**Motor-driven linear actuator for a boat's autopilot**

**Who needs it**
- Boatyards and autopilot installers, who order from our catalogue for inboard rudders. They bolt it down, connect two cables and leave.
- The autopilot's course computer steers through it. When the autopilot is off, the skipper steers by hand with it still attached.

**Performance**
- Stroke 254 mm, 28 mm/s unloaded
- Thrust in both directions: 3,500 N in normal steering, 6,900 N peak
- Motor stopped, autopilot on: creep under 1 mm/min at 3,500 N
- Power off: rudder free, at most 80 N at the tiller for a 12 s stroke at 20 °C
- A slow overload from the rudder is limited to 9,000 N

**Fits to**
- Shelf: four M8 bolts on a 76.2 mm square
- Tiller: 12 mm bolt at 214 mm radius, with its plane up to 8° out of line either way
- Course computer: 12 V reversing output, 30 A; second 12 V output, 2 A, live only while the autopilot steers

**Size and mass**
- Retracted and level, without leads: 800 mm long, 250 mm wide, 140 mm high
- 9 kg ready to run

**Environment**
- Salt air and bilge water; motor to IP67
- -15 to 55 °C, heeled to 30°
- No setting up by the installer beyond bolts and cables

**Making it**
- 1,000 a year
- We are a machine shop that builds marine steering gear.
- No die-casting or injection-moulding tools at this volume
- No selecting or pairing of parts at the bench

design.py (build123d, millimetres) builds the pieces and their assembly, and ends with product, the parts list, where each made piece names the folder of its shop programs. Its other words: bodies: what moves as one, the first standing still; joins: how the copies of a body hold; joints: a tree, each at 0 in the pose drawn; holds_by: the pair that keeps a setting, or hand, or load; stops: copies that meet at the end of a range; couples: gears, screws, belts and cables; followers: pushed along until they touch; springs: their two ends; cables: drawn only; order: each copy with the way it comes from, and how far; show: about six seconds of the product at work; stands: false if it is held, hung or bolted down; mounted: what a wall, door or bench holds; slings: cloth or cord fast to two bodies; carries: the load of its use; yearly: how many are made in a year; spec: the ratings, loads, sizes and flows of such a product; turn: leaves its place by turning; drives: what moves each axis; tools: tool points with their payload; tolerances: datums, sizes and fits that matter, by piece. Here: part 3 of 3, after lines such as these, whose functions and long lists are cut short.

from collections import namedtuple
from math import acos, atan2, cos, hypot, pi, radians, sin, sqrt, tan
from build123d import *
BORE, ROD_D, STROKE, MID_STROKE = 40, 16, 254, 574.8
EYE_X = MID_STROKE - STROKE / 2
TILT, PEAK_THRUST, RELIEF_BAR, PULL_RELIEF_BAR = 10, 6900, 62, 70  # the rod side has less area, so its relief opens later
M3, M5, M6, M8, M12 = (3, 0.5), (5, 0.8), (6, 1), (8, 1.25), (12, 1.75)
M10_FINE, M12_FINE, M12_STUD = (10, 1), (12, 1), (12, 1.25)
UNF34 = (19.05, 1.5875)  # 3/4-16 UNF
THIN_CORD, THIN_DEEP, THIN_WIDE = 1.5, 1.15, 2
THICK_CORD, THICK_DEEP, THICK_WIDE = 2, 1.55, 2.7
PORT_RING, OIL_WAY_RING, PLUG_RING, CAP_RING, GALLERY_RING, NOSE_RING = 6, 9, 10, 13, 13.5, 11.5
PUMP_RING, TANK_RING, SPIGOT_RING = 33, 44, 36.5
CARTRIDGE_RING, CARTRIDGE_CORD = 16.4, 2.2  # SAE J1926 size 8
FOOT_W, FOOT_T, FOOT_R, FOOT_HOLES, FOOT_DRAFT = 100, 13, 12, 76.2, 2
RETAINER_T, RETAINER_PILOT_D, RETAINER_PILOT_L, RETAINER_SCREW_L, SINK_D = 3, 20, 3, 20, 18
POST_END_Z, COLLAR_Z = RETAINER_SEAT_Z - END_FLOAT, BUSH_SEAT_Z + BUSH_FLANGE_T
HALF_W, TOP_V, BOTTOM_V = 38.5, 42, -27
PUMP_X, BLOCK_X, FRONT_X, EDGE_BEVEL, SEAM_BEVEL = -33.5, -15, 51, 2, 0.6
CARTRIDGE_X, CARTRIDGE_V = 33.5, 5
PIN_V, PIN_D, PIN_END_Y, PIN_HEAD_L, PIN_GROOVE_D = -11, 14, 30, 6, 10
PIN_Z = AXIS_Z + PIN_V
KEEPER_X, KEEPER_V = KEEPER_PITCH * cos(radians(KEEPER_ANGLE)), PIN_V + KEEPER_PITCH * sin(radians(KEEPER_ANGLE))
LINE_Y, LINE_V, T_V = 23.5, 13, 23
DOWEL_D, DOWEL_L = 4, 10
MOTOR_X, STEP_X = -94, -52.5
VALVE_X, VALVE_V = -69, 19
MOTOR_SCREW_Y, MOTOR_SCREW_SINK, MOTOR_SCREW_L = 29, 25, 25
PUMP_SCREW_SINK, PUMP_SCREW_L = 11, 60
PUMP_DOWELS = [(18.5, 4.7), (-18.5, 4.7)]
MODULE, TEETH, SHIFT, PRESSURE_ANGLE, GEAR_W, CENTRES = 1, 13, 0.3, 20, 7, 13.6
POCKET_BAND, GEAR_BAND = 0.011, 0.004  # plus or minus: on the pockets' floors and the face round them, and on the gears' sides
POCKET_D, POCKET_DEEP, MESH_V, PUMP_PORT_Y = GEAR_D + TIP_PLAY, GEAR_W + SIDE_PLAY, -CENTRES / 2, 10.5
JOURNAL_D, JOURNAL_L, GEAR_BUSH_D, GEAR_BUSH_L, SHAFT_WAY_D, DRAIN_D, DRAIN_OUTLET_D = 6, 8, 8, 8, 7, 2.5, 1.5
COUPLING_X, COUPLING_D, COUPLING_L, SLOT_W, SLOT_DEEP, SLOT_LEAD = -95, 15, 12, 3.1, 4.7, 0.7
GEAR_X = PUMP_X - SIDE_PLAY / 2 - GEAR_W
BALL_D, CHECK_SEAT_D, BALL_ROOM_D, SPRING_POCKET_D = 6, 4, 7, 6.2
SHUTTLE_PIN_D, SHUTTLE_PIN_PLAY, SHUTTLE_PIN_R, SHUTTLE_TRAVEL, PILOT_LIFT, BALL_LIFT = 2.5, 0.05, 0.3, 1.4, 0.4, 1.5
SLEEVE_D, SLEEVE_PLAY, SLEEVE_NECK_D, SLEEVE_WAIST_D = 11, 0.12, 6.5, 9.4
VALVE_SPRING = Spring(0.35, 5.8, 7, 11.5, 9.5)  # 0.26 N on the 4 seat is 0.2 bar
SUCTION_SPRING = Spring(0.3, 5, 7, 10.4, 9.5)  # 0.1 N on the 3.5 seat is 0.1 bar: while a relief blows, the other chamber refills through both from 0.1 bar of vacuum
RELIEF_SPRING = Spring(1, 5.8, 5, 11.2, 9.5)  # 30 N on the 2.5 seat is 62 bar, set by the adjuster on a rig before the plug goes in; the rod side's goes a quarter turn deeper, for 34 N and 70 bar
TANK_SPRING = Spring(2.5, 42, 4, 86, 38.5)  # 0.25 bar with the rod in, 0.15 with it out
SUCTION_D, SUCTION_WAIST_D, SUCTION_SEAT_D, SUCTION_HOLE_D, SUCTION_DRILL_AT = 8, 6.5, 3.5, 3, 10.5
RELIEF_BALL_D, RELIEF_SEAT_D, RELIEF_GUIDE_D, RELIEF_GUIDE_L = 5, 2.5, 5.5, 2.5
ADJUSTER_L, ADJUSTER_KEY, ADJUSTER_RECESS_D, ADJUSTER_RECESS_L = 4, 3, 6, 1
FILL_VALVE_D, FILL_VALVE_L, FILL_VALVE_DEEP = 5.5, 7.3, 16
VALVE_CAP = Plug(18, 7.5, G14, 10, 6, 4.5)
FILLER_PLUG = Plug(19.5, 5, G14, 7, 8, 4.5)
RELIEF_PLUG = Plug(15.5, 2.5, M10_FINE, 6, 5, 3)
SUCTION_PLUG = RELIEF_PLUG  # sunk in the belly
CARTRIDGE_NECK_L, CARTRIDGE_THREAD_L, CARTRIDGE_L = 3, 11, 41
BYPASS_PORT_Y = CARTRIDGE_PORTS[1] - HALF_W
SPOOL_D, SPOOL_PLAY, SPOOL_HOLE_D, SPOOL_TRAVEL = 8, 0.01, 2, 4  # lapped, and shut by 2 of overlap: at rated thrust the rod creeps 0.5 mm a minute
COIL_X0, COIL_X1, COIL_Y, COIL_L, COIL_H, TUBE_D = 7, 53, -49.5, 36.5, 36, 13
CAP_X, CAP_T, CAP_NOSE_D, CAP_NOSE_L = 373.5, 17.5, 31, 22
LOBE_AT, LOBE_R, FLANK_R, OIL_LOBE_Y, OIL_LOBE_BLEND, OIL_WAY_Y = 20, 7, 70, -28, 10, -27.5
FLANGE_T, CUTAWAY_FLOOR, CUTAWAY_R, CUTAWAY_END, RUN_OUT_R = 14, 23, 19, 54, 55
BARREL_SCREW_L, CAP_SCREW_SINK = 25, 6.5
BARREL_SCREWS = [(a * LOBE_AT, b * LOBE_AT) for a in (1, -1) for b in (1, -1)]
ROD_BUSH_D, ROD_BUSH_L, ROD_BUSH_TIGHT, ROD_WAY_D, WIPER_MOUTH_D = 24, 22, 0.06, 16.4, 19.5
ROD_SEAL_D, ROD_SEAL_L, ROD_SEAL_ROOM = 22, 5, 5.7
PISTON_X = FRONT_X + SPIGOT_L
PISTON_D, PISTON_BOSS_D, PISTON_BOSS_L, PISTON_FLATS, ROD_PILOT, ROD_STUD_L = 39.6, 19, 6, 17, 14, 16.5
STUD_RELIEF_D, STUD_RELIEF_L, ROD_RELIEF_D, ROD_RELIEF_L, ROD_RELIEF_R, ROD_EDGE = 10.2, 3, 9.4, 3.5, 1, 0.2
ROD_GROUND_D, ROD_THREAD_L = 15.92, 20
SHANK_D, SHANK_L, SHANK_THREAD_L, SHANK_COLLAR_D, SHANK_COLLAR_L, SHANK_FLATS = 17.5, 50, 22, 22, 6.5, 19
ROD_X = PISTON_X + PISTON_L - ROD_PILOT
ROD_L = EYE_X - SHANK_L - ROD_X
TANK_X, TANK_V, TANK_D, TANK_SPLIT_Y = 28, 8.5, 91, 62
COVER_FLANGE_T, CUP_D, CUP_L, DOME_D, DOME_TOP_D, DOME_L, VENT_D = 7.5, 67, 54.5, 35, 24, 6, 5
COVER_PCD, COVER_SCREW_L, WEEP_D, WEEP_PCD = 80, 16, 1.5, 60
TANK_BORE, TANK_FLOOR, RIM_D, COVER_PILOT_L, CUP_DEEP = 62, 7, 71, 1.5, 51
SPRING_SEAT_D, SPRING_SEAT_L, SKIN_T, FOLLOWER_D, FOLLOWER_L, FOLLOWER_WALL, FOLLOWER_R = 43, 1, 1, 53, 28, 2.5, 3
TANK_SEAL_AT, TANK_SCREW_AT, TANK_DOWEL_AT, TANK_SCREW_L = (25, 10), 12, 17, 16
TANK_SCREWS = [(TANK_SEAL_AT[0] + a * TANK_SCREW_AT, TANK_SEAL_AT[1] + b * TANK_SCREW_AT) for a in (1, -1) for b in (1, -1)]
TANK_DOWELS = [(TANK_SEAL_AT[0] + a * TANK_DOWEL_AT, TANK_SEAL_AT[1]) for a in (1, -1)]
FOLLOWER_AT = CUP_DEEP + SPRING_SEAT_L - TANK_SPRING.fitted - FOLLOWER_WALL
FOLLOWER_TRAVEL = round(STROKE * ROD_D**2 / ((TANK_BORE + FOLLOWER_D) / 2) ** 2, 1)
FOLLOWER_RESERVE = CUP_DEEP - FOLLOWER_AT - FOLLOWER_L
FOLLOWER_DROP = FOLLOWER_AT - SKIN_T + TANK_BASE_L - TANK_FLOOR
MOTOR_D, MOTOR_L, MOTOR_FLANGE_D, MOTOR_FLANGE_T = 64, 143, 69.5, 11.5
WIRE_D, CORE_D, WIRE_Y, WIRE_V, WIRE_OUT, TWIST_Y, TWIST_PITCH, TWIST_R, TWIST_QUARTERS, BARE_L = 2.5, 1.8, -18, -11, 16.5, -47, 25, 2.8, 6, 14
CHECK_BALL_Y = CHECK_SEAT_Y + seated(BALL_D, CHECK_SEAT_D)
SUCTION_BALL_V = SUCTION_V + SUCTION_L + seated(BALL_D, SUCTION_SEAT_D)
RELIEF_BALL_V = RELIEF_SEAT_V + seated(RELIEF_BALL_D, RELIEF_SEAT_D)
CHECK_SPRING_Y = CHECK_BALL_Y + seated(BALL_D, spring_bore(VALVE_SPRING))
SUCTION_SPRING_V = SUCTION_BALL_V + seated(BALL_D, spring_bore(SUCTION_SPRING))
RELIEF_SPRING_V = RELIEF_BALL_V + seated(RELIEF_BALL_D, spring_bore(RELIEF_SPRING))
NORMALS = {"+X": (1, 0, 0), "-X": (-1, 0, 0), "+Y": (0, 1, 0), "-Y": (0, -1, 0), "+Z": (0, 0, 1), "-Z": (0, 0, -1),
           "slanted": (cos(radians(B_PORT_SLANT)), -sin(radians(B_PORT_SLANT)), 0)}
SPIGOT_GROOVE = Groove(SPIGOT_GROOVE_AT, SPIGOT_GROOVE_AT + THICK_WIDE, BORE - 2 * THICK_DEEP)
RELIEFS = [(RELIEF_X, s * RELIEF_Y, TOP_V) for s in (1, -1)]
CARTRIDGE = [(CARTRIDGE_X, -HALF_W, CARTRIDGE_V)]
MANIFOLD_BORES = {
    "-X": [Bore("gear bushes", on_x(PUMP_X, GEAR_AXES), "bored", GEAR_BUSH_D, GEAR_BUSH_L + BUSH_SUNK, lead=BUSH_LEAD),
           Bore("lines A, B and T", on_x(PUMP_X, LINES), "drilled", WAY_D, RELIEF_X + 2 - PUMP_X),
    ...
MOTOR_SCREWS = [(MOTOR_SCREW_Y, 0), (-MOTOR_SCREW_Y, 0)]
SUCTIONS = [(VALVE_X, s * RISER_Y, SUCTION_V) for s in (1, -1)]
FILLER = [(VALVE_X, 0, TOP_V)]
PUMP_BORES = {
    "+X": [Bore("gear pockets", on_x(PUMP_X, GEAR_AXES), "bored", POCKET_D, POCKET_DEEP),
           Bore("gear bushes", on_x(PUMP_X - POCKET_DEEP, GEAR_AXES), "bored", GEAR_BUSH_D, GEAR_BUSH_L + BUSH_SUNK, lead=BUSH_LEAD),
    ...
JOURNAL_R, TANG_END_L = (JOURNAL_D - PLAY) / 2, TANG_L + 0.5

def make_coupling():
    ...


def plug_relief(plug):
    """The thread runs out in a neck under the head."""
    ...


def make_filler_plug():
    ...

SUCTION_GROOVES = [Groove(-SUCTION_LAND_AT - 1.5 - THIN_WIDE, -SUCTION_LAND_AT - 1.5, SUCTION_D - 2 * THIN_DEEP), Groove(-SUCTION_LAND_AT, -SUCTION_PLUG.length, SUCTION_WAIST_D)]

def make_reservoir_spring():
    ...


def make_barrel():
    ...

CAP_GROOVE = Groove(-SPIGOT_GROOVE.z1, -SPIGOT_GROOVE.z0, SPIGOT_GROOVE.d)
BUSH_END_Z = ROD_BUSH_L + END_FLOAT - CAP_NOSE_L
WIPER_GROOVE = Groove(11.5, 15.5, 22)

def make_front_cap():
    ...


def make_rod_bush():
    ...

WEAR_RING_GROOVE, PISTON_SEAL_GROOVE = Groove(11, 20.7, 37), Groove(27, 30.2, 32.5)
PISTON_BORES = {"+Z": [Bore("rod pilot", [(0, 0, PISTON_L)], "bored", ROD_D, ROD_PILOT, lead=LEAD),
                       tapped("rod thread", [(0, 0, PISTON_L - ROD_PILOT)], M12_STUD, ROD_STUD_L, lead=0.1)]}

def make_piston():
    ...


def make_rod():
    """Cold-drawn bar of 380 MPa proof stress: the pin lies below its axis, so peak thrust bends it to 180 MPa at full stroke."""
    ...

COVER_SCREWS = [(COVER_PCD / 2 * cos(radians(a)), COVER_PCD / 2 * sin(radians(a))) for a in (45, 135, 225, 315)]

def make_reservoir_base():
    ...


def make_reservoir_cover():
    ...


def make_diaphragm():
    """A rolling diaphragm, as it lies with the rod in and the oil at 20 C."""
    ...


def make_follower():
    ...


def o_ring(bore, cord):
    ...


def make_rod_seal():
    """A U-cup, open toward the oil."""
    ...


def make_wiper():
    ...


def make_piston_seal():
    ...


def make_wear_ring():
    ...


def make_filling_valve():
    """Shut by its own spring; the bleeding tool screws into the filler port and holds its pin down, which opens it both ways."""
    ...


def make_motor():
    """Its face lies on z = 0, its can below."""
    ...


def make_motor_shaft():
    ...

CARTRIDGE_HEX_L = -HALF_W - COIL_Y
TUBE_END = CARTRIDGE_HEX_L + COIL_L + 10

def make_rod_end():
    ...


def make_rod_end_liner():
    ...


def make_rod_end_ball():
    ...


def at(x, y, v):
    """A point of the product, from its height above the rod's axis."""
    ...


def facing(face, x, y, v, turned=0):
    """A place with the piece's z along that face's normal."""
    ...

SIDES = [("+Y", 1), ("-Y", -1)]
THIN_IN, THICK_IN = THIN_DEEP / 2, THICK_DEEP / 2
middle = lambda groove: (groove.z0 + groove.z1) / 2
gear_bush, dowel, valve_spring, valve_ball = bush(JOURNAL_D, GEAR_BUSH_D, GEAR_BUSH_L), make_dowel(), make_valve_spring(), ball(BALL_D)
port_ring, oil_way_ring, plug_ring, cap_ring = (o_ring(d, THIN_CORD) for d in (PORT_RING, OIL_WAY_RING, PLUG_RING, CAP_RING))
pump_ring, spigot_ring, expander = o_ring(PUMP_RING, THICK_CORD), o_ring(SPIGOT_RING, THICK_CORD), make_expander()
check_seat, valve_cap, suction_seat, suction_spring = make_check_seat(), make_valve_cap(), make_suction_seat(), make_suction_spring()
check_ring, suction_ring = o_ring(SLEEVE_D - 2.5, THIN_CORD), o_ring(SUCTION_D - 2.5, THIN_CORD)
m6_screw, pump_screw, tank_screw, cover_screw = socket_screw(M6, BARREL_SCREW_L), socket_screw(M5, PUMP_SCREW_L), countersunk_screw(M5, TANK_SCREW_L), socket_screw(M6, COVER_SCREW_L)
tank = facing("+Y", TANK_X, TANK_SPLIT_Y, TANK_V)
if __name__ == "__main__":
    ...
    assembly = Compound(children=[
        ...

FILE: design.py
        *[facing(face, VALVE_X, s * (HALF_W - THIN_IN), VALVE_V) * cap_ring for face, s in SIDES],  # Cap O-ring
        *[facing(face, VALVE_X, s * HALF_W, VALVE_V) * valve_cap for face, s in SIDES],  # Valve cap
        *[facing("-Z", *spot) * suction_seat for spot in SUCTIONS],  # Suction seat
        *[facing("+Z", x, y, v - middle(SUCTION_GROOVES[0])) * suction_ring for x, y, v in SUCTIONS],  # Suction O-ring
        *[facing("+Z", x, y, v + THIN_IN) * plug_ring for x, y, v in SUCTIONS],  # Plug O-ring

        *[facing("+Z", x, y, SUCTION_BALL_V) * valve_ball for x, y, _ in SUCTIONS],  # Valve ball
        *[facing("+Z", x, y, SUCTION_SPRING_V) * suction_spring for x, y, _ in SUCTIONS],  # Suction spring
        facing("+Z", VALVE_X, 0, TOP_V - FILL_VALVE_DEEP) * make_filling_valve(),  # Filling valve-1
        facing("+Z", VALVE_X, 0, TOP_V - THIN_IN) * cap_ring,  # Cap O-ring-3
        facing("+Z", *FILLER[0]) * make_filler_plug(),  # Filler plug-1
        facing("+X", COUPLING_X, 0, 0, -90) * make_coupling(),  # Coupling-1
        facing("+X", MOTOR_X + THICK_IN, 0, 0) * pump_ring,  # Pump O-ring-2
        facing("+X", MOTOR_X, 0, 0) * make_motor(),  # Motor-1
        facing("+X", MOTOR_X, 0, 0, -90) * make_motor_shaft(),  # Motor shaft-1
        Location(tuple(at(FRONT_X, 0, 0))) * make_barrel(),  # Barrel-1
        *[facing("+X", x, 0, 0) * spigot_ring for x in (FRONT_X + middle(SPIGOT_GROOVE), CAP_X + middle(CAP_GROOVE))],  # Spigot O-ring
        *[facing("+X", x, OIL_WAY_Y, 0) * oil_way_ring for x in (FRONT_X - THIN_IN, CAP_X + THIN_IN)],  # Oil way O-ring
        *[facing("+X", FRONT_X + FLANGE_T, y, v) * m6_screw for y, v in BARREL_SCREWS],  # M6 screw
        facing("+X", CAP_X, 0, 0) * make_front_cap(),  # Front cap-1
        *[facing("+X", CAP_X + CAP_T - CAP_SCREW_SINK, y, v) * m6_screw for y, v in BARREL_SCREWS],  # M6 screw
        *[facing("+X", STEP_X - MOTOR_SCREW_SINK, y, v) * m6_screw for y, v in MOTOR_SCREWS],  # M6 screw
        facing("+X", CAP_X + BUSH_END_Z - ROD_BUSH_L, 0, 0) * make_rod_bush(),  # Rod bush-1
        facing("+X", CAP_X + BUSH_END_Z + ROD_SEAL_ROOM - ROD_SEAL_L, 0, 0) * make_rod_seal(),  # Rod seal-1
        facing("+X", CAP_X + WIPER_GROOVE.z0, 0, 0) * make_wiper(),  # Wiper-1
        facing("+X", PISTON_X, 0, 0) * make_piston(),  # Piston-1
        facing("+X", PISTON_X + WEAR_RING_GROOVE.z0 + 0.1, 0, 0) * make_wear_ring(),  # Wear ring-1
        facing("+X", PISTON_X + PISTON_SEAL_GROOVE.z0 + 0.2, 0, 0) * make_piston_seal(),  # Piston seal-1
        facing("+X", ROD_X, 0, 0, 90) * make_rod(),  # Rod-1
        facing("+Z", EYE_X, 0, 0) * make_rod_end(),  # Rod end-1
        facing("+Z", EYE_X, 0, 0) * make_rod_end_liner(),  # Rod end liner-1
        facing("+Z", EYE_X, 0, 0) * make_rod_end_ball(),  # Rod end ball-1
        facing("+Y", TANK_X, HALF_W, TANK_V) * make_reservoir_base(),  # Reservoir base-1
        *[facing("+Y", x, HALF_W - DOWEL_L / 2, v) * dowel for x, v in TANK_DOWELS],  # Dowel
        facing("+Y", TANK_SEAL_AT[0], HALF_W + THICK_IN, TANK_SEAL_AT[1]) * o_ring(TANK_RING, THICK_CORD),  # Reservoir O-ring-1
        *[facing("+Y", x, HALF_W + TANK_FLOOR - 0.1, v) * tank_screw for x, v in TANK_SCREWS],  # Reservoir screw
        tank * make_diaphragm(),  # Diaphragm-1
        tank * Pos(0, 0, FOLLOWER_AT) * make_follower(),  # Follower-1
        tank * Pos(0, 0, FOLLOWER_AT + FOLLOWER_WALL) * make_reservoir_spring(),  # Reservoir spring-1
        tank * make_reservoir_cover(),  # Reservoir cover-1
        *[tank * Pos(x, y, COVER_FLANGE_T) * cover_screw for x, y in COVER_SCREWS],  # Cover screw
    ])


# ---------------------------------------------------------------- Product

def copies(name, *numbers):
    return [f"{name}-{n}" for n in numbers]


def made(name, material, finish, **more):
    return {name: {"folder": name.lower().replace(" ", "_"), "material": material, "finish": finish, **more}}


def bought(name, what, finish, material=None, grams=None, **more):
    return {name: {"bought": what, "finish": finish, **({"material": material} if material else {}), **({"grams": grams} if grams else {}), **more}}


def o_rings(rings):
    return {name: {"bought": f"ORING {bore:g}x{cord:g}", "material": NITRILE} for name, (bore, cord) in rings.items()}


def male(thread, z0, z1):
    return [{"male": True, "d": thread[0], "pitch": thread[1], "from": [0, 0, z0], "to": [0, 0, z1]}]


def female(thread, start, end):
    return [{"male": False, "d": thread[0], "pitch": thread[1], "from": list(start), "to": list(end)}]


def planned(table):
    return [female((b.d, b.pitch), spot, [p - n * b.depth for p, n in zip(spot, NORMALS[face])])[0] for face, bores in table.items() for b in bores if b.how == "tapped" for spot in b.spots]


def plug_thread(plug):
    return male(plug.thread, plug_relief(plug).z0, -plug.length)


def put(what, face=None, travel=40, **more):
    step = {"put": [what] if isinstance(what, str) else what, **more}
    return {**step, "from": list(NORMALS[face]), "travel": travel} if face else step


def slide(name, moves, point, face, travel, on="body", **more):
    return {"name": name, "type": "slide", "on": on, "moves": moves, "at": point, "axis": list(NORMALS[face]), "range": travel, **more}


def coil_spring(copy, body, point, face, length):
    return {"copy": copy, "from": [body, point], "to": ["body", [p + n * length for p, n in zip(point, NORMALS[face])]]}


def motor_lead(side):
    """Out of the motor's rear face, round toward -y, and twisted with its mate."""
    rear, apart = MOTOR_X - MOTOR_L, side * WIRE_D * 0.55
    run_x = rear - WIRE_OUT
    way = [(at(rear, WIRE_Y + apart, WIRE_V), (-1, 0, 0)), (at(run_x - apart, WIRE_Y - WIRE_OUT, WIRE_V), (0, -1, 0))]
    for k in range(TWIST_QUARTERS + 1):
        a, rate = k * pi / 2, 2 * pi * TWIST_R / TWIST_PITCH if 0 < k < TWIST_QUARTERS else 0
        way.append((at(run_x - side * TWIST_R * cos(a), TWIST_Y - k * TWIST_PITCH / 4, WIRE_V + side * TWIST_R * sin(a)), (side * rate * sin(a), -1, side * rate * cos(a))))
    return [["body", point, list(direction)] for point, direction in way]


def bare_end(side):
    _, (x, y, z), direction = motor_lead(side)[-1]
    return [["body", [x, y, z], direction], ["body", [x, y - BARE_L, z], direction]]


ALUMINIUM, STAINLESS, STEEL, GEAR_STEEL, NITRILE = "aluminium 6061-T6", "stainless steel 316", "free-cutting steel 11SMnPb30", "case-hardening steel 16MnCr5", "rubber NBR"
BLACK, DARK, BRIGHT = "black anodised", "blackened steel", "stainless steel"
MOTOR_NAME = "permanent-magnet DC motor 12 V 117 W at 2800 rpm, IP67, with flying leads"
VALVE_NAME = "solenoid cartridge valve size 08-3, 3/4-16 UNF, three ports, lapped spool, normally open, spring return"
ROD_END_NAME = "rod end bearing M12 female, 12 bore, stainless, lined"
GENERAL = "ISO 2768-mK"
GEAR_SIDE_R = GEAR_BUSH_D / 2 + 1  # where a gear's side seals, between its bush and its teeth
GEAR_FACE = [PUMP_X, 0, (T_V + TOP_V) / 2]
# Each valve ball: its body, spring, the centre of the ball, the end of the spring that rides on it, and the way it lifts
VALVES = [*[(f"check {line}", f"Valve ball-{n}", f"Valve spring-{n}", at(VALVE_X, s * CHECK_BALL_Y, VALVE_V), at(VALVE_X, s * CHECK_SPRING_Y, VALVE_V), face, BALL_LIFT)
            for n, line, (face, s) in zip((1, 2), "AB", SIDES)],
          *[(f"suction {line}", f"Valve ball-{n + 2}", f"Suction spring-{n}", at(x, y, SUCTION_BALL_V), at(x, y, SUCTION_SPRING_V), "+Z", BALL_LIFT) for n, line, (x, y, _) in zip((1, 2), "AB", SUCTIONS)],
          *[(f"relief {line}", f"Relief ball-{n}", f"Relief spring-{n}", at(x, y, RELIEF_BALL_V), at(x, y, RELIEF_SPRING_V), "+Z", 0.8) for n, line, (x, y, _) in zip((1, 2), "AB", RELIEFS)]]
SPRINGS = {"check": VALVE_SPRING, "suction": SUCTION_SPRING, "relief": RELIEF_SPRING}
SPRING_ON_FOLLOWER = at(TANK_X, TANK_SPLIT_Y + FOLLOWER_AT + FOLLOWER_WALL, TANK_V)
BODY = [*copies("Manifold", 1), *copies("Pivot pin", 1), "Keeper plate-1", "Keeper screw-1", "Pin cap-1", *copies("Expander plug", 1, 2), *copies("Relief seat", 1, 2), *copies("Relief spring", 1, 2),
        *copies("Relief adjuster", 1, 2), *copies("Plug O-ring", 1, 2, 3, 4), *copies("Relief plug", 1, 2), "Bypass valve-1", "Cartridge O-ring-1", "Gallery O-ring-1", "Nose O-ring-1",
        "Coil-1", "Coil nut-1", "Plug gasket-1", "Coil plug-1", "Plug screw-1", "Pump body-1", *copies("Gear bush", 1, 2, 3, 4), "Shaft seal-1", "Circlip-1", *copies("Dowel", 1, 2, 3, 4),
        *copies("Pump O-ring", 1, 2), *copies("Port O-ring", 1, 2, 3), *copies("Oil way O-ring", 1, 2), *copies("Pump screw", 1, 2, 3, 4), *copies("Check seat", 1, 2), *copies("Check O-ring", 1, 2),
        *copies("Valve spring", 1, 2), *copies("Suction spring", 1, 2), *copies("Cap O-ring", 1, 2, 3), *copies("Valve cap", 1, 2), *copies("Suction seat", 1, 2), *copies("Suction O-ring", 1, 2), "Filling valve-1",
        "Filler plug-1", "Motor-1", "Barrel-1", *copies("Spigot O-ring", 1, 2), *copies("M6 screw", *range(1, 11)), "Front cap-1", "Rod bush-1", "Rod seal-1", "Wiper-1", "Reservoir base-1",
        "Reservoir O-ring-1", *copies("Reservoir screw", 1, 2, 3, 4), "Diaphragm-1", "Reservoir spring-1", "Reservoir cover-1", *copies("Cover screw", 1, 2, 3, 4)]

product = {
    "name": "Hydraulic linear actuator for a boat's autopilot",
    "yearly": 1000,
    "pieces": {
        **made("Foot", "aluminium A356", "black paint"),
        **made("Swivel post", STAINLESS, BRIGHT),
        **made("Retainer", STAINLESS, BRIGHT),
        **made("Pivot pin", STAINLESS, BRIGHT),
        **made("Keeper plate", STAINLESS, DARK),
        **made("Manifold", ALUMINIUM, BLACK, threads=planned(MANIFOLD_BORES)),
        **made("Pump body", ALUMINIUM, "aluminium", threads=planned(PUMP_BORES)),
        **made("Drive gear", GEAR_STEEL, "steel"),
        **made("Idler gear", GEAR_STEEL, "steel"),
        **made("Coupling", "steel C45", DARK),
        **made("Shuttle", GEAR_STEEL, "steel"),
        **made("Check seat", STEEL, "steel"),
        **made("Valve cap", STAINLESS, DARK, threads=plug_thread(VALVE_CAP)),
        **made("Filler plug", "brass C360", "brass", threads=plug_thread(FILLER_PLUG)),
        **made("Suction seat", STAINLESS, DARK, threads=plug_thread(SUCTION_PLUG)),
        **made("Relief seat", GEAR_STEEL, "steel"),
        **made("Relief adjuster", STEEL, "steel", threads=male(M10_FINE, 0, ADJUSTER_L)),
        **made("Relief plug", STAINLESS, DARK, threads=plug_thread(RELIEF_PLUG)),
        **made("Valve spring", "spring steel", "steel"),
        **made("Suction spring", "spring steel", "steel"),
        **made("Relief spring", "spring steel", "steel"),
        **made("Reservoir spring", "stainless steel 304", BRIGHT),
        **made("Barrel", ALUMINIUM, "aluminium"),
        **made("Front cap", ALUMINIUM, BLACK),
        **made("Rod bush", "phosphor bronze", "bronze"),
        **made("Piston", "aluminium 7075-T6", "aluminium", threads=planned(PISTON_BORES)),
        **made("Rod", STAINLESS, "chrome", threads=male(M12_STUD, -STUD_RELIEF_L, -ROD_STUD_L) + male(M12, ROD_L + ROD_RELIEF_L, ROD_L + ROD_THREAD_L)),
        **made("Reservoir base", ALUMINIUM, BLACK),
        **made("Reservoir cover", ALUMINIUM, BLACK),
        **made("Diaphragm", NITRILE, "black rubber"),
        **made("Follower", "acetal (POM)", "white plastic"),
        **bought("Motor", MOTOR_NAME, "black paint", "steel", 1350, threads=[female(M6, (y, 0, 0), (y, 0, 1 - MOTOR_FLANGE_T))[0] for y, _ in MOTOR_SCREWS]),
        **bought("Motor shaft", MOTOR_NAME, "steel", "steel", 600),
        **bought("Bypass valve", VALVE_NAME, "blackened steel", "steel", 130, threads=male(UNF34, -CARTRIDGE_NECK_L, -CARTRIDGE_THREAD_L) + male(M12_FINE, CARTRIDGE_HEX_L + COIL_L - 1, TUBE_END)),
        **bought("Bypass spool", VALVE_NAME, "steel", "steel", 6),
        **bought("Coil", "solenoid coil 12 V 12 W, 13 bore, DIN 43650 A", "black plastic", "PA6-GF30", 230, threads=female(M3, (0, 0, 0), (0, 0, -8))),
        **bought("Coil nut", "coil cap nut M12x1, 17 across flats", BRIGHT, STAINLESS, 20, threads=female(M12_FINE, (0, 0, 0), (0, 0, 12))),
        **bought("Coil plug", "DIN 43650 A plug 12 V 10 A with gland for 6 to 8 mm cable", "#262626 plastic", "PA6-GF30", 22),
        **bought("Plug gasket", "DIN 43650 A profile gasket", "#383838 rubber", NITRILE, 4),
        **bought("Rod end", ROD_END_NAME, BRIGHT, STAINLESS, 76, threads=female(M12, (-SHANK_L, 0, 0), (SHANK_THREAD_L - SHANK_L, 0, 0))),
        **bought("Rod end liner", ROD_END_NAME, "#3b3322 plastic", "phosphor bronze", 14),
        **bought("Rod end ball", ROD_END_NAME, BRIGHT, STAINLESS, 25),
        **bought("Swivel bush", "flanged plain bush 35x39x26, solid bronze with grease pockets", "bronze", "phosphor bronze", 60),
        **bought("Pivot bush", "plain bush 14x16x20, PTFE-lined bronze", "bronze", "phosphor bronze", 8),
        **bought("Gear bush", "plain bush 6x8x8, PTFE-lined bronze", "bronze", "phosphor bronze", 1.5),
        **bought("Shaft seal", "rotary lip seal 6x16x5, pressure type, 10 bar", "black rubber", NITRILE, 1.7),
        **bought("Rod seal", "U-cup rod seal 16x22x5", "black rubber", NITRILE, 1.2),
        **bought("Wiper", "rod wiper 16x22x4", "black rubber", NITRILE, 1),
        **bought("Piston seal", "piston seal 40x32.5x3.2, PTFE-faced nitrile", "black rubber", NITRILE, 2),
        **bought("Wear ring", "split guide ring 40x37x9.7", "#7a5230 plastic", "PTFE", 4, flexible=True),
        **bought("Circlip", "internal circlip DIN 472 16x1", "blackened steel", "spring steel", 0.6, flexible=True),
        **bought("Expander plug", "expander sealing plug 5x5.5", BRIGHT, STAINLESS, 0.7),
        **bought("Filling valve", "press-in self-sealing valve 5.5x7.3 with push pin", BRIGHT, STAINLESS, 0.9),
        **bought("Pin cap", "push-in cap for an M5 hole", "white plastic", "LDPE", 0.2),
        **bought("Valve ball", f"BALL {BALL_D}", "chrome"),
        **bought("Relief ball", f"BALL {RELIEF_BALL_D}", "chrome"),
        **bought("Dowel", f"ISO2338 {DOWEL_D}x{DOWEL_L}", "steel"),
        **bought("Retainer screw", f"ISO10642 M8x{RETAINER_SCREW_L}", BRIGHT, STAINLESS),
        **bought("Keeper screw", "ISO4762 M5x10", BRIGHT, STAINLESS),
        **bought("Plug screw", "ISO4762 M3x30", BRIGHT, STAINLESS),
        **bought("Pump screw", f"ISO4762 M5x{PUMP_SCREW_L}", BRIGHT, STAINLESS),
        **bought("Reservoir screw", f"ISO10642 M5x{TANK_SCREW_L}", BRIGHT, STAINLESS),
        **bought("Cover screw", f"ISO4762 M6x{COVER_SCREW_L}", BRIGHT, STAINLESS),
        **bought("M6 screw", f"ISO4762 M6x{BARREL_SCREW_L}", BRIGHT, STAINLESS),
        **o_rings({"Port O-ring": (PORT_RING, THIN_CORD), "Plug O-ring": (PLUG_RING, THIN_CORD), "Cap O-ring": (CAP_RING, THIN_CORD), "Cartridge O-ring": (CARTRIDGE_RING, CARTRIDGE_CORD),
                   "Gallery O-ring": (GALLERY_RING, THIN_CORD), "Nose O-ring": (NOSE_RING, THIN_CORD), "Check O-ring": (SLEEVE_D - 2.5, THIN_CORD),
                   "Suction O-ring": (SUCTION_D - 2.5, THIN_CORD), "Pump O-ring": (PUMP_RING, THICK_CORD), "Spigot O-ring": (SPIGOT_RING, THICK_CORD), "Reservoir O-ring": (TANK_RING, THICK_CORD),
                   "Oil way O-ring": (OIL_WAY_RING, THIN_CORD)}),
    },
    "bodies": {
        "foot": ["Foot-1", "Swivel bush-1"],
        "post": ["Swivel post-1", "Retainer-1", "Retainer screw-1", "Pivot bush-1"],
        "body": BODY,
        "rod": ["Piston-1", "Wear ring-1", "Piston seal-1", "Rod-1", "Rod end-1", "Rod end liner-1"],
        "eye": ["Rod end ball-1"],
        "rotor": ["Motor shaft-1", "Coupling-1", "Drive gear-1"],
        "idler": ["Idler gear-1"],
        "shuttle": ["Shuttle-1"],
        "spool": ["Bypass spool-1"],
        "follower": ["Follower-1"],
        **{f"{name} ball": [copy] for name, copy, *_ in VALVES},
    },
    # The expander plugs aren't pressed but swaged into their holes by a ball, which seals them to 350 bar
    "joins": [[a, b, "press"] for b, pressed in {
        "Foot-1": ["Swivel bush-1"], "Swivel post-1": ["Pivot bush-1"], "Pivot pin-1": ["Pin cap-1"], "Front cap-1": ["Rod bush-1"],
        "Manifold-1": ["Expander plug-1", *copies("Relief seat", 1, 2), *copies("Gear bush", 1, 2), *copies("Dowel", 1, 2, 3, 4)],
        "Pump body-1": ["Expander plug-2", *copies("Gear bush", 3, 4), "Shaft seal-1", "Filling valve-1"]}.items() for a in pressed],
    "joints": [
        {"name": "swivel", "type": "hinge", "on": "foot", "moves": "post", "at": [0, 0, COLLAR_Z], "axis": [0, 0, 1], "holds_by": "load"},
        {"name": "tilt", "type": "hinge", "on": "post", "moves": "body", "at": [0, 0, PIN_Z], "axis": [0, 1, 0], "range": [-TILT, TILT], "holds_by": "load"},  # free: the boat's tiller carries the eye, and without it the ram sinks to its stop
        slide("stroke", "rod", at(CAP_X, 0, 0), "+X", [0, STROKE]),
        {"name": "eye", "type": "ball", "on": "rod", "moves": "eye", "at": at(EYE_X, 0, 0), "axis": [0, 0, 1], "range": {"tilt": [-TILT, TILT], "lean": [-TILT, TILT], "turn": [-180, 180]}, "holds_by": "load"},
        {"name": "pump", "type": "hinge", "on": "body", "moves": "rotor", "at": at(GEAR_X, 0, 0), "axis": [1, 0, 0]},
        {"name": "idler", "type": "hinge", "on": "body", "moves": "idler", "at": at(GEAR_X, 0, -CENTRES), "axis": [1, 0, 0]},
        slide("shuttle", "shuttle", at(VALVE_X, 0, VALVE_V), "+Y", [-SHUTTLE_TRAVEL, SHUTTLE_TRAVEL], holds_by="load"),
        slide("clutch", "spool", at(*CARTRIDGE[0]), "-Y", [0, SPOOL_TRAVEL]),
        slide("reservoir", "follower", SPRING_ON_FOLLOWER, "+Y", [-FOLLOWER_DROP, FOLLOWER_RESERVE], holds_by="load"),
        *[slide(name, f"{name} ball", centre, face, [0, lift], holds_by="load") for name, _, _, centre, _, face, lift in VALVES],
    ],
    "stops": [
        *[{"joint": "tilt", "at": a, "between": ["Manifold-1", "Swivel post-1"]} for a in (-TILT, TILT)],
        {"joint": "stroke", "at": 0, "between": ["Piston-1", "Manifold-1"]},
        {"joint": "stroke", "at": STROKE, "between": ["Piston-1", "Front cap-1"]},
        *[{"joint": "shuttle", "at": s * SHUTTLE_TRAVEL, "between": ["Shuttle-1", f"Check seat-{n}"]} for n, s in ((1, 1), (2, -1))],
        *[{"joint": f"suction {line}", "at": BALL_LIFT, "between": [f"Valve ball-{n}", "Pump body-1"]} for n, line in zip((3, 4), "AB")],
        {"joint": "reservoir", "at": FOLLOWER_RESERVE, "between": ["Follower-1", "Reservoir cover-1"]},
    ],
    "couples": [{"follows": "idler", "drive": "pump", "ratio": -1, "between": ["Idler gear-1", "Drive gear-1"]}],
    "followers": [{"joint": f"check {line}", "between": [f"Valve ball-{n}", "Shuttle-1"], "toward": -1} for n, line in zip((1, 2), "AB")],
    "slings": [["Diaphragm-1", "body", "follower"]],
    "springs": [*[coil_spring(spring, f"{name} ball", end, face, SPRINGS[name.split()[0]].fitted) for name, _, spring, _, end, face, _ in VALVES],
                coil_spring("Reservoir spring-1", "follower", SPRING_ON_FOLLOWER, "+Y", TANK_SPRING.fitted)],
    # The pump moves 0.61 cc a turn, so the rod 0.49 mm: 31 mm/s at the motor's unloaded 3,800 rpm, less slip and drag. At 85% efficiency 3,500 N take 0.32 N m pushing and 0.38 pulling,
    # 6,900 N take 0.63 N m pushing (55 bar) and 0.75 pulling (65 bar), and the reliefs open at 0.71 and 0.80. The motor gives its 117 W at 0.4 N m, and 0.8 N m at 28 A.
    "drives": [
        {"joint": "stroke", "by": ["Barrel-1", "Piston-1"], "rated": 3500, "peak": PEAK_THRUST, "speed": 28, "brake": True},
        {"joint": "pump", "by": ["Motor-1", "Motor shaft-1"], "rated": 0.4, "peak": 0.8, "speed": 22800},
        {"joint": "clutch", "by": ["Bypass valve-1", "Bypass spool-1"], "rated": 20, "peak": 20, "speed": 60},
    ],
    "tools": [{"on": "Rod end ball-1", "at": at(EYE_X, 0, 0), "payload_kg": 0}],
    "carries": [{"on": ["Rod end ball-1"], "newtons": PEAK_THRUST, "way": [-1, 0, 0]}],
    # Motor rail: 12 V, 28 A peak, from the course computer's reversing bridge and fuse, by the red and black 2.5 mm2 leads; red to plus extends the rod.
    # Clutch rail: 12 V, 1 A, from the course computer's clutch output, to pins 1 (plus) and 2 (minus) of the coil's plug, by the installer's cable.
    "cables": [*[{"d": WIRE_D, "finish": finish, "through": motor_lead(side)} for side, finish in ((1, "black plastic"), (-1, "#8c1616 plastic"))],
               *[{"d": CORE_D, "finish": "aluminium", "through": bare_end(side)} for side in (1, -1)]],
    # Retainer screw, keeper screw, motor screws, relief seats and adjusters, and the rod's pilot and threads go in with locking compound; the stainless plugs with jointing paste, the post with grease.
    # Last, with the bypass open and the rod in, the air is drawn out through the filling valve, and 0.42 l of ISO VG 32 oil let in until the follower lies 47 under the vent's mouth.
    "order": [
        put("Foot-1"),
        put("Swivel bush-1", "+Z"),
        {"group": "post", "steps": [put("Swivel post-1"), put("Pivot bush-1", "-Y")]},
        put("@post", "+Z"),
        put("Retainer-1", "-Z"),
        put("Retainer screw-1", "-Z"),
        {"group": "cartridge", "steps": [put(["Bypass valve-1", "Bypass spool-1"]), put("Cartridge O-ring-1", "+Y", 50), put("Gallery O-ring-1", "+Y"), put("Nose O-ring-1", "+Y")]},
        *[{"group": f"check seat {n}", "steps": [put(f"Check seat-{n}"), put(f"Check O-ring-{n}", face)]} for n, face in ((1, "-Y"), (2, "+Y"))],
        *[{"group": f"suction seat {n}", "steps": [put(f"Suction seat-{n}"), put(f"Plug O-ring-{n + 2}", "+Z"), put(f"Suction O-ring-{n}", "+Z")]} for n in (1, 2)],
        {"group": "pump", "steps": [
            put("Pump body-1"), put("Expander plug-2", "+Y"), put(copies("Gear bush", 3, 4), "+X"), put("Shaft seal-1", "-X"), put("Circlip-1", "-X"), put("Shuttle-1", "-Y", 70),
            *[step for n, (face, _) in zip((1, 2), SIDES) for step in
              (put(f"@check seat {n}", face), put(f"Valve ball-{n}", face), put(f"Valve spring-{n}", face), put(f"Cap O-ring-{n}", face), put(f"Valve cap-{n}", face))],
            put(copies("Suction spring", 1, 2), "-Z", 50), put(copies("Valve ball", 3, 4), "-Z"), put("@suction seat 1", "-Z"), put("@suction seat 2", "-Z"),
            put("Filling valve-1", "+Z"), put("Cap O-ring-3", "+Z"), put("Filler plug-1", "+Z"),
            put("Drive gear-1", "+X", 70), put("Idler gear-1", "+X"), put(["Pump O-ring-1", *copies("Port O-ring", 1, 2, 3)], "+X")]},
        {"group": "piston rod", "steps": [put("Piston-1"), put("Piston seal-1", "+X"), put("Wear ring-1", "-X"), put("Rod-1", "+X")]},
        {"group": "gland", "steps": [put("Front cap-1"), put("Rod seal-1", "-X"), put("Rod bush-1", "-X"), put("Wiper-1", "+X"), put(["Spigot O-ring-2", "Oil way O-ring-2"], "-X")]},
        {"group": "cylinder", "steps": [put("Barrel-1"), put("@piston rod", "-X", 380), put("@gland", "+X", 80), put(copies("M6 screw", 5, 6, 7, 8), "+X")]},
        {"group": "ram", "steps": [
            put("Manifold-1"), put("Expander plug-1", "+Y"), put([*copies("Gear bush", 1, 2), *copies("Dowel", 1, 2)], "-X"), put(copies("Dowel", 3, 4), "+Y"),
            *[put(copies(name, 1, 2), "+Z") for name in ("Relief seat", "Relief ball", "Relief spring", "Relief adjuster", "Plug O-ring", "Relief plug")],
            put("@cartridge", "-Y", 50), put("@pump", "-X"), put(copies("Pump screw", 1, 2, 3, 4), "-X", 80),
            put(["Spigot O-ring-1", "Oil way O-ring-1"], "+X"), put("@cylinder", "+X"),
            *[put(f"M6 screw-{n + 1}", path=[[BARREL_SCREW_L + 1, 0, 0], [0, y, v]]) for n, (y, v) in enumerate(BARREL_SCREWS)],
            put("Reservoir O-ring-1", "+Y"), put("Reservoir base-1", "+Y"), put(copies("Reservoir screw", 1, 2, 3, 4), "+Y"),
            *[put(name, "+Y", 70) for name in ("Diaphragm-1", "Follower-1", "Reservoir spring-1", "Reservoir cover-1", copies("Cover screw", 1, 2, 3, 4))],
            put("Coupling-1", "-X"), put("Pump O-ring-2", "-X"), put(["Motor-1", "Motor shaft-1"], "-X"),
            *[put(f"M6 screw-{n + 9}", path=[[MOTOR_SCREW_SINK + MOTOR_SCREW_L + 1, 0, 0], [0, y, 0]]) for n, (y, _) in enumerate(MOTOR_SCREWS)]]},
        put("@ram", "+Z", 60),
        put("Pivot pin-1", "-Y", 90),
        put("Keeper plate-1", path=[[KEEPER_X / 2, 0, (KEEPER_V - PIN_V) / 2], [0, -30, 0]]),
        put("Keeper screw-1", "-Y"),
        put("Pin cap-1", "-Y"),
        put("Coil-1", "-Y", 60),
        put("Coil nut-1", "-Y"),
        *[put(name, "-X") for name in ("Plug gasket-1", "Coil plug-1", "Plug screw-1")],
        put(["Rod end-1", "Rod end liner-1", "Rod end ball-1"], "+X"),
    ],
    "show": [
        {"move": {"clutch": SPOOL_TRAVEL}, "seconds": 0.3},
        {"move": {"stroke": STROKE / 2, "pump": 1440, "swivel": 4, "eye.turn": -35, "reservoir": -FOLLOWER_TRAVEL / 2}, "seconds": 1.4},
        {"move": {"stroke": STROKE, "pump": 2880, "swivel": 0, "eye.turn": -70, "reservoir": -FOLLOWER_TRAVEL}, "seconds": 1.4},
        {"move": {"swivel": -25, "tilt": -6, "eye.tilt": 6}, "seconds": 1},
        {"move": {"stroke": 0, "pump": 0, "swivel": 0, "tilt": 0, "eye.turn": 0, "eye.tilt": 0, "reservoir": 0}, "seconds": 2},
        {"move": {"clutch": 0}, "seconds": 0.3},
    ],
    "tolerances": {  # the faces that set the gears' side play
        "Pump body": {"general": GENERAL, "datums": [GEAR_FACE, *[[PUMP_X - DOWEL_L / 4, y, v] for y, v in PUMP_DOWELS]],
                      "features": [{"at": spot, "place": POCKET_BAND} for spot in (GEAR_FACE, [PUMP_X - POCKET_DEEP, 0, GEAR_SIDE_R])]},
        **{gear: {"general": GENERAL, "datums": [[GEAR_SIDE_R, 0, 0], [JOURNAL_R, 0, GEAR_W + JOURNAL_L / 2]], "features": [{"at": [GEAR_SIDE_R, 0, z], "place": GEAR_BAND} for z in (0, GEAR_W)]}
           for gear in ("Drive gear", "Idler gear")},
    },
    "stands": False,
    "mounted": ["Foot-1"],

    "spec": {
        "grams": 8000, "volts": 12, "watts": 129,  # the motor's output and the coil; with the rod side's relief open the unit draws 350 W
        "ip": 67,  # the motor's; the reservoir's spring room is vented
        "mates": [["Foot-1", f"holes {FOOT_HOLES}"], ["Pump body-1", "G1/4"]],
        "loads": [*[{"in": copy, "bar": PULL_RELIEF_BAR} for copy in ("Barrel-1", "Manifold-1", "Pump body-1")], {"on": "Rod end ball-1", "newtons": PEAK_THRUST, "way": [1, 0, 0]}],
        "work": [{"drive": "stroke", "by": "fluid", "out": "stroke", "travel": STROKE, "newtons": PEAK_THRUST, "rated": round(RELIEF_BAR / 10 * pi / 4 * BORE**2)}],
        "flows": [{"of": "oil", "bar": RELIEF_BAR, "in": at(FRONT_X, BYPASS_PORT_Y, CARTRIDGE_V), "out": at(CARTRIDGE_X, HALF_W - 2, CARTRIDGE_V),
                   "open": {"clutch": 0}, "shut": {"clutch": SPOOL_TRAVEL}, "bore": 2}],
    },
}
